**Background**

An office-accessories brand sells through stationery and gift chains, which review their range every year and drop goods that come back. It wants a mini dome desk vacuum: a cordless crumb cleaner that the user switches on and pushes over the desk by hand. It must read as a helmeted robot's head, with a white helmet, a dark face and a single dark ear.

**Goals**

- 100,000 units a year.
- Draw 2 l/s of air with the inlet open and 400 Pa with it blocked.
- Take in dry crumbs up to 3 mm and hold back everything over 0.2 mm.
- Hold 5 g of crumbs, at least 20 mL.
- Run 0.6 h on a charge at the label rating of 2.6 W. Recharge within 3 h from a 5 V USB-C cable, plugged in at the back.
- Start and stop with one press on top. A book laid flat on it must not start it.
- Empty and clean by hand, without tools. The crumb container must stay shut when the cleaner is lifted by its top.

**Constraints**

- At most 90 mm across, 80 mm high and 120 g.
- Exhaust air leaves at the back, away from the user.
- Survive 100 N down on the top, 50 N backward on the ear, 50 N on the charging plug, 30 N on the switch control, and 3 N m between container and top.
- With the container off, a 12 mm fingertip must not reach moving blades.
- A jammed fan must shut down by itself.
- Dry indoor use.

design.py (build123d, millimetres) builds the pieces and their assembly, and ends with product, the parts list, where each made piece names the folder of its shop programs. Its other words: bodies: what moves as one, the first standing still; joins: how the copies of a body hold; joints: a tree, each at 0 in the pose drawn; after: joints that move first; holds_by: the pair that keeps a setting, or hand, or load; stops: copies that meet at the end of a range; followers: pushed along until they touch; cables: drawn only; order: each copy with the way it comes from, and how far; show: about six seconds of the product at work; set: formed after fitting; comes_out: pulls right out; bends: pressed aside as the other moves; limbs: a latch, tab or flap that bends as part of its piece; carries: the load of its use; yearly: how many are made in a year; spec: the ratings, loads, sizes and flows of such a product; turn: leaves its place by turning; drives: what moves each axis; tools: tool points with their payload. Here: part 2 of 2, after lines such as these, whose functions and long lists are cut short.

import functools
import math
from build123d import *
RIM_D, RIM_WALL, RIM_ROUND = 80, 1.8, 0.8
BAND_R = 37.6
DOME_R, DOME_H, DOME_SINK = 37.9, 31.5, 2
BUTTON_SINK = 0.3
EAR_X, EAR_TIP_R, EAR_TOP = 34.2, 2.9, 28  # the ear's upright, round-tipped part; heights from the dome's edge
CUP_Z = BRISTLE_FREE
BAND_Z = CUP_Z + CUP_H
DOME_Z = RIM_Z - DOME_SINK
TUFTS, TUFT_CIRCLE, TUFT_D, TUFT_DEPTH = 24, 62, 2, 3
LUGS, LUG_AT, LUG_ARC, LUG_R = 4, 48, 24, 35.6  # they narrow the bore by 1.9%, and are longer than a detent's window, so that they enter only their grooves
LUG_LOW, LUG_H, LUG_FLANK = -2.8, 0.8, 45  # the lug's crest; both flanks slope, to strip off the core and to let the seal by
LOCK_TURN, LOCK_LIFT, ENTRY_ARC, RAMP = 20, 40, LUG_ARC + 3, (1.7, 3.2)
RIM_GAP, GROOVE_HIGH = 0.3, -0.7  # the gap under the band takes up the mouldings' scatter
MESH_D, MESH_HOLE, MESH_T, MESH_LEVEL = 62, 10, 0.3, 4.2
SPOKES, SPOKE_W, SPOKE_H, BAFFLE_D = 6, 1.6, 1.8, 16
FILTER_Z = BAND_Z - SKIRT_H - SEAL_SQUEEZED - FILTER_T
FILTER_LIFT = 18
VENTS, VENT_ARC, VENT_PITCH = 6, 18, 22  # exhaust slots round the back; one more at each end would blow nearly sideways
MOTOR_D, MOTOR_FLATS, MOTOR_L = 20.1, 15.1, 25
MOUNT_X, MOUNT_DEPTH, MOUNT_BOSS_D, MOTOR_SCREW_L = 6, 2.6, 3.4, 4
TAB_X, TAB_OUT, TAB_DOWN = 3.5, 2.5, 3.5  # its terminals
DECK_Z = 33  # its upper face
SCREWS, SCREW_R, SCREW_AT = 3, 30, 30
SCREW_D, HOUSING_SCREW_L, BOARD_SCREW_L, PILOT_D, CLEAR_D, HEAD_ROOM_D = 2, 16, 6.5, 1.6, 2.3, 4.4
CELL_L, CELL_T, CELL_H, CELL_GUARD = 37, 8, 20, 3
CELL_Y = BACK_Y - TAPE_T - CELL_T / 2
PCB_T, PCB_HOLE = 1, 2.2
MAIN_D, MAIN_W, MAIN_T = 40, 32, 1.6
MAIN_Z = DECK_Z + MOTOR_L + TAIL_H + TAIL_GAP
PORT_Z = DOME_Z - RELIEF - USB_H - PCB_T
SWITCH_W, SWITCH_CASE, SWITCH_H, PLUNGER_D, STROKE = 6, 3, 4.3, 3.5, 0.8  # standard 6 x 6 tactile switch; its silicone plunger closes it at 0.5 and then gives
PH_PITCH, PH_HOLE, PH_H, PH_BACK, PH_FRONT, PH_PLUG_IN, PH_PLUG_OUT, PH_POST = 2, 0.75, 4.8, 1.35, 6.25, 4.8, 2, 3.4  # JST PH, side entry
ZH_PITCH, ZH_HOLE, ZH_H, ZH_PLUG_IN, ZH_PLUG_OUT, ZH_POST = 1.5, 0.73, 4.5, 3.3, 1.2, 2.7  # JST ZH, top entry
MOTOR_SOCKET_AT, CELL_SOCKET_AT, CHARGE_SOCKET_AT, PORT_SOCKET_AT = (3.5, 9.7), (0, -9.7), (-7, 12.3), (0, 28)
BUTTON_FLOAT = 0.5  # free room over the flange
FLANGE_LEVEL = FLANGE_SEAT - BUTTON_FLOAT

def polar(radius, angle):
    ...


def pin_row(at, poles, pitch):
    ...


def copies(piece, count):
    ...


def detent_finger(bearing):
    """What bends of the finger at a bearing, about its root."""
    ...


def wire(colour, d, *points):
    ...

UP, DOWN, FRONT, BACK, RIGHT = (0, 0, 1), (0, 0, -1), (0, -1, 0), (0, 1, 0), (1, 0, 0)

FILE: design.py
LEAD_Z, LEAD_OUT = MAIN_Z - PH_H / 2, PH_FRONT + PH_PLUG_OUT
TAB_Y, TAB_Z = MOTOR_FLATS / 2 + TAB_OUT - 0.7, DECK_Z + MOTOR_L - TAB_DOWN
MOTOR_WIRES = [wire(colour, 1, ((x, y + LEAD_OUT, LEAD_Z), BACK), ((x, y + LEAD_OUT + 5, TAB_Z - 0.5), DOWN), (((x + tab) / 2, y + 6.5, TAB_Z - 7), FRONT), ((tab, TAB_Y, TAB_Z - 0.15), UP))
               for colour, (x, y), tab in zip(("black", "red"), pin_row(MOTOR_SOCKET_AT, 2, PH_PITCH), (-TAB_X, TAB_X))]
CELL_WIRES = [wire(colour, 1, ((x, y - LEAD_OUT, LEAD_Z), FRONT), ((7, y - LEAD_OUT - 5 + x * 0.55, LEAD_Z - 1), RIGHT), ((14 - x * 0.4, CELL_Y - 4.4 + x * 0.4, LEAD_Z - 0.7), (0.7, 0.7, 0)),
                   ((CELL_L / 2 - CELL_GUARD / 2 - x * 0.55, CELL_Y, DECK_Z + CELL_H), DOWN))
              for colour, (x, y) in zip(("yellow", "black", "red"), pin_row(CELL_SOCKET_AT, 3, PH_PITCH))]
CHARGE_WIRES = [wire(colour, 0.9, ((*top, MAIN_Z - ZH_H - ZH_PLUG_OUT), DOWN), (((top[0] + low[0]) / 2, (top[1] + low[1]) / 2, TAB_Z - 6), (0.4, 0.9, 0)), ((*low, PORT_Z + PCB_T + ZH_H + ZH_PLUG_OUT), DOWN))
                for colour, top, low in zip(("black", "red"), pin_row(CHARGE_SOCKET_AT, 2, ZH_PITCH), pin_row(PORT_SOCKET_AT, 2, ZH_PITCH))]

WHITE, BLACK = "#f1f3f0 plastic", "#101012 plastic"
MOTOR = "DC motor 130, brushed, 3.7 V 2.6 W, 11500 rpm, with two M2 holes in its face, a knurled shaft and 100 nF across its terminals"
SWITCH = "tactile switch 6 x 6 x 4.3 with silicone plunger, 4 N, 12 V 50 mA"
DETENTS = [f"detent {k + 1}" for k in range(LUGS)]
LOCK_AXIS = {"at": [0, 0, BAND_Z + LUG_LOW], "axis": [0, 0, 1]}

product = {
    "name": "Mini dome desk vacuum",
    "yearly": 100000,
    "pieces": {
        "Dust cup": {"folder": "dust_cup", "material": "ABS", "finish": WHITE},
        "Filter frame": {"folder": "filter_frame", "material": "ABS", "finish": "light grey plastic"},
        "Filter mesh": {"folder": "filter_mesh", "material": "fabric", "finish": "white fabric"},  # woven polyester
        "Filter seal": {"folder": "filter_seal", "material": "foam", "finish": "dark grey foam"},  # fine-celled polyurethane, 15 kPa at a third's squeeze, with a washable acrylic adhesive on one side
        "Fan shroud": {"folder": "fan_shroud", "material": "ABS", "finish": BLACK},
        "Body": {"folder": "body", "material": "ABS", "finish": WHITE, "set": True},
        "Dome": {"folder": "dome", "material": "ABS", "finish": WHITE},
        "Visor": {"folder": "visor", "material": "ABS", "finish": BLACK},
        "Ear": {"folder": "ear", "material": "ABS", "finish": BLACK, "set": True},
        "Button": {"folder": "button", "material": "ABS", "finish": WHITE},
        "Impeller": {"folder": "impeller", "material": "PA6", "finish": "dark grey plastic"},
        "Cell pad": {"folder": "cell_pad", "material": "foam", "finish": "black foam"},  # polyethylene tape, adhesive on both sides
        "Main board": {"folder": "main_board", "material": "FR4", "finish": "green plastic"},
        "Socket board": {"folder": "socket_board", "material": "FR4", "finish": "green plastic"},
        # Filament and anchor wire are bought on reels; a tufting machine folds and cuts each tuft
        "Bristle tuft": {"bought": "nylon bristle tuft 2 x 6.5 with barbed wire anchor", "material": "PA6", "finish": "black plastic", "grams": 0.02},
        "Motor can": {"bought": MOTOR, "finish": "zinc steel", "grams": 12.5,
                      "threads": [{"male": False, "d": SCREW_D, "pitch": 0.4, "from": [side * MOUNT_X, 0, 0], "to": [side * MOUNT_X, 0, -MOUNT_DEPTH]} for side in (1, -1)]},
        "Motor rotor": {"bought": MOTOR, "finish": "steel", "grams": 6},
        "Cell": {"bought": "lithium polymer cell 802035, 3.7 V 500 mAh 1.5 A (3 A peak), with protection board and 10k NTC thermistor", "finish": "aluminium", "grams": 10.5},
        "Switch case": {"bought": SWITCH, "finish": "black plastic", "grams": 0.2},
        "Switch plunger": {"bought": SWITCH, "finish": "black plastic", "grams": 0.03},
        "USB socket": {"bought": "USB-C receptacle, 6 contacts, 5 V 3 A", "finish": "stainless steel", "grams": 0.5},
        "Motor socket": {"bought": "JST PH header S2B-PH-K, 2 A", "finish": "#e8e2d0 plastic", "grams": 0.15},
        "Motor plug": {"bought": "JST PH plug PHR-2, 2 A", "finish": "white plastic", "grams": 0.1},
        "Cell socket": {"bought": "JST PH header S3B-PH-K, 2 A", "finish": "#e8e2d0 plastic", "grams": 0.2},
        "Cell plug": {"bought": "JST PH plug PHR-3, 2 A", "finish": "white plastic", "grams": 0.15},
        "Charge socket": {"bought": "JST ZH header B2B-ZR, 1 A", "finish": "#e8e2d0 plastic", "grams": 0.08},
        "Charge plug": {"bought": "JST ZH plug ZHR-2, 1 A", "finish": "white plastic", "grams": 0.05},
        "Housing screw": {"bought": f"TAPPING {SCREW_D}x{HOUSING_SCREW_L}"},
        "Board screw": {"bought": f"TAPPING {SCREW_D}x{BOARD_SCREW_L}"},
        "Motor screw": {"bought": f"ISO7045 M{SCREW_D}x{MOTOR_SCREW_L}"},
    },
    "bodies": {
        "cup": ["Dust cup-1", *copies("Bristle tuft", TUFTS)],
        "filter": ["Filter frame-1", "Filter mesh-1", "Filter seal-1"],
        "head": ["Body-1", "Fan shroud-1", "Dome-1", "Visor-1", "Ear-1", "Motor can-1", *copies("Motor screw", 2), "Cell-1", "Cell pad-1", "Main board-1", "Switch case-1", "Socket board-1", "USB socket-1",
                 "Motor socket-1", "Motor plug-1", "Cell socket-1", "Cell plug-1", *copies("Charge socket", 2), *copies("Charge plug", 2), *copies("Housing screw", SCREWS), *copies("Board screw", 2)],
        "fan": ["Motor rotor-1", "Impeller-1"],
        "button": ["Button-1"],
        "plunger": ["Switch plunger-1"],
    },
    "joins": [
        *[[name, "Dust cup-1", "press"] for name in copies("Bristle tuft", TUFTS)],  # stapled: the anchor's ends cut into the hole's wall
        ["Filter mesh-1", "Filter frame-1", "weld"],  # held taut and melted into the ring, the spokes and the baffle
        ["Filter seal-1", "Filter frame-1", "glue"],
        ["Visor-1", "Dome-1", "glue"],
        ["Body-1", "Socket board-1", "stake"],
        ["Ear-1", "Dome-1", "stake"],
        ["Impeller-1", "Motor rotor-1", "press"],
        ["Cell pad-1", "Body-1", "glue"],
        ["Cell-1", "Cell pad-1", "glue"],
        *[[name, "Main board-1", "solder"] for name in ("Switch case-1", "Motor socket-1", "Cell socket-1", "Charge socket-1")],
        *[[name, "Socket board-1", "solder"] for name in ("USB socket-1", "Charge socket-2")],
        # The plugs hold by their housings' friction locks and their contacts' springs, and pull out by hand
        ["Motor plug-1", "Motor socket-1", "press"],
        ["Cell plug-1", "Cell socket-1", "press"],
        ["Charge plug-1", "Charge socket-1", "press"],
        ["Charge plug-2", "Charge socket-2", "press"],
    ],
    "joints": [
        # Bayonet: four fingers of 5 N/mm must give 0.45 mm toward the axis, so they hold with 0.3 N m however hard the hand bears down.
        # The seal lifts the head with 4 N against the lugs' flanks, which centre it. Once lifted, the head is in the hand
        {"name": "lock", "type": "turn-slide", "on": "cup", "moves": "head", **LOCK_AXIS, "range": {"turn": [0, LOCK_TURN], "slide": [-RIM_GAP, LOCK_LIFT]},
         "after": {"lock.slide": 0, "lock.turn": LOCK_TURN}, "comes_out": True, "holds_by": ["Fan shroud-1", "Dust cup-1"]},
        # The filter is in the hand once it is out; in the cup its seal grips the wall with 3 N
        {"name": "filter", "type": "slide", "on": "cup", "moves": "filter", "at": [0, 0, FILTER_Z], "axis": [0, 0, 1], "range": [0, FILTER_LIFT], "after": {"lock.slide": LOCK_LIFT}, "comes_out": True, "holds_by": "hand"},
        {"name": "fan", "type": "hinge", "on": "head", "moves": "fan", "at": [0, 0, DECK_Z], "axis": [0, 0, 1]},
        {"name": "button", "type": "slide", "on": "head", "moves": "button", "at": [0, 0, DOME_Z + FLANGE_LEVEL], "axis": [0, 0, -1], "range": [-BUTTON_FLOAT, STROKE]},
        {"name": "switch", "type": "slide", "on": "head", "moves": "plunger", "at": [0, 0, MAIN_Z + MAIN_T + SWITCH_H], "axis": [0, 0, -1], "range": [0, STROKE]},
    ],
    "limbs": [{"name": name, **detent_finger(360 * k / LUGS)} for k, name in enumerate(DETENTS)],
    "followers": [{"joint": "switch", "between": ["Switch plunger-1", "Button-1"], "toward": -1},
                  *[{"joint": name, "between": ["Fan shroud-1", "Dust cup-1"], "toward": -1} for name in DETENTS]],
    "bends": [["Filter seal-1", "Dust cup-1"], ["Filter seal-1", "Fan shroud-1"]],
    "stops": [
        {"joint": "button", "at": -BUTTON_FLOAT, "between": ["Button-1", "Dome-1"]},
        {"joint": "button", "at": STROKE, "between": ["Button-1", "Switch case-1"]},
        {"joint": "switch", "at": STROKE, "between": ["Switch plunger-1", "Switch case-1"]},
        {"joint": "lock.slide", "at": -RIM_GAP, "between": ["Fan shroud-1", "Dust cup-1"]},
        {"joint": "lock.turn", "at": 0, "between": ["Fan shroud-1", "Dust cup-1"]},
        {"joint": "lock.turn", "at": LOCK_TURN, "between": ["Fan shroud-1", "Dust cup-1"]},
    ],
    "drives": [{"joint": "fan", "by": ["Motor can-1", "Motor rotor-1"], "rated": 0.0014, "peak": 0.0064, "speed": 11500 * 6, "brake": False}],
    "tools": [{"on": "Dust cup-1", "at": [0, 0, CUP_Z], "payload_kg": 0.005}],
    # VBUS, 5 V 0.26 A: USB socket > socket board > charge lead (28 AWG) > charger U1 on the main board.
    # VBAT, 3.7 V, 0.7 A running and 1.6 A at the start: cell with its protection > cell lead (26 AWG) > resettable fuse F1 against a short (holds 1 A, opens at 1.8) > main board.
    # Motor: motor lead (26 AWG) between VBAT and the MOSFET Q1, with the flyback diode D1 and the shunt R8; the controller U2 drives Q1.
    # Jam: U2 reads R8 against VBAT. The running fan gives 3% of it, a stalled one 6 to 7% at any charge; after 0.5 s over 4.7%, U2 turns Q1 off until the next press.
    # Button: switch SW1 on the main board, to an input of U2; one press starts the fan, the next stops it. U2's firmware isn't given
    # Thermistor in the cell: yellow wire of the cell lead, to the TEMP input of U1. There is no brake, encoder or other sensor.
    "cables": [*MOTOR_WIRES, *CELL_WIRES, *CHARGE_WIRES],
    "order": [
        {"put": ["Dust cup-1"]},
        {"put": copies("Bristle tuft", TUFTS), "from": DOWN, "travel": 6},
        {"group": "filter", "steps": [{"put": ["Filter frame-1"]}, {"put": ["Filter mesh-1"], "from": DOWN, "travel": 10}, {"put": ["Filter seal-1"], "from": UP, "travel": 18}]},
        {"put": ["@filter"], "from": UP, "travel": 15},
        {"group": "dome", "steps": [
            {"put": ["Dome-1"]},
            {"put": ["Visor-1"], "from": FRONT, "travel": 25},
            {"put": ["Ear-1"], "from": UP, "travel": 25},
            {"put": ["Button-1"], "from": DOWN, "travel": 40}]},
        {"group": "main board", "steps": [
            {"put": ["Main board-1"]},
            {"put": ["Switch case-1", "Switch plunger-1"], "from": UP, "travel": 8},
            {"put": ["Motor socket-1", "Cell socket-1", "Charge socket-1"], "from": DOWN, "travel": 8},
            {"put": ["Charge plug-1"], "from": DOWN, "travel": 8}]},
        {"group": "socket board", "steps": [
            {"put": ["Socket board-1"]},
            {"put": ["USB socket-1", "Charge socket-2"], "from": UP, "travel": 8}]},
        {"group": "head", "steps": [
            {"put": ["Body-1"]},
            {"put": ["Motor can-1", "Motor rotor-1"], "from": UP, "travel": 45},
            {"put": copies("Motor screw", 2), "from": DOWN, "travel": 15},
            {"put": ["Impeller-1"], "from": DOWN, "travel": 15},  # an anvil bears on the shaft's rear end
            {"put": ["Cell pad-1"], "path": [[0, -3, 0], [0, 0, 35]]},
            {"put": ["Cell-1"], "path": [[0, -3, 0], [0, 0, 35]]},
            {"put": ["@socket board"], "from": UP, "travel": 35},
            {"put": ["@main board"], "from": UP, "travel": 20},
            {"put": copies("Board screw", 2), "from": UP, "travel": 12},
            {"put": ["Charge plug-2"], "from": UP, "travel": 30},
            {"put": ["Motor plug-1"], "from": BACK, "travel": 30},
            {"put": ["Cell plug-1"], "from": FRONT, "travel": 30},
            {"put": ["@dome"], "from": UP, "travel": 40},  # the dome lies upturned with the button in it, and the body, on which all is now fast, is lowered into it
            {"put": ["Fan shroud-1"], "from": DOWN, "travel": 20},
            {"put": copies("Housing screw", SCREWS), "from": DOWN, "travel": 35}]},
        {"put": ["@head"], "from": UP, "travel": 20, "turn": {**LOCK_AXIS, "angle": LOCK_TURN}},
    ],
    "show": [
        {"move": {"button": STROKE}, "seconds": 0.3},
        {"move": {"button": 0, "fan": 360}, "seconds": 0.3},
        {"move": {"fan": 2520}, "seconds": 1, "steady": True},
        {"move": {"button": STROKE, "fan": 2880}, "seconds": 0.3},
        {"move": {"button": 0, "fan": 3240}, "seconds": 0.5},
        {"move": {"lock.turn": LOCK_TURN}, "seconds": 0.5},
        {"move": {"lock.slide": LOCK_LIFT}, "seconds": 0.9},
        {"move": {"filter": FILTER_LIFT}, "seconds": 0.7},
        {"move": {"filter": 0}, "seconds": 0.6},
        {"move": {"lock.slide": 0}, "seconds": 0.9},
        {"move": {"lock.turn": 0}, "seconds": 0.5},
    ],
    "carries": [{"on": ["Dome-1"], "newtons": 20}],  # a hand resting on the dome
    "spec": {
        "size": [RIM_D, RIM_D, DOME_Z + DOME_H - BUTTON_SINK],
        "grams": 107,
        "volts": 3.7, "watts": 2.6, "run_hours": 0.6,
        # A hand leaning on the dome, pushing the ear, forcing the plug, jabbing the button and wrenching the cup against its stops
        "loads": [{"on": "Dome-1", "newtons": 100, "way": DOWN},
                  {"on": "Ear-1", "newtons": 50, "way": BACK, "at": [EAR_X, -EAR_TIP_R, DOME_Z + EAR_TOP - EAR_TIP_R]},
                  {"on": "USB socket-1", "newtons": 50, "way": FRONT},
                  {"joint": "button", "newtons": 30},
                  {"joint": "lock.turn", "newton_metres": 3}],
        "flows": [  # one stream of 2 l/s, given as two: from the inlet to the mesh, and from its clean side to the exhaust
            {"of": "air", "bar": 0.004, "in": [0, 0, CUP_Z + 1], "out": [*polar(MESH_D / 3, 180 / SPOKES), FILTER_Z], "bore": 3},
            {"of": "air", "bar": 0.004, "in": [*polar(MESH_D / 3, 180 / SPOKES), BAND_Z - 2], "out": [*polar(BAND_R - 1, 90 + VENT_PITCH / 2), BAND_Z + 3], "bore": 2}],
    },
}
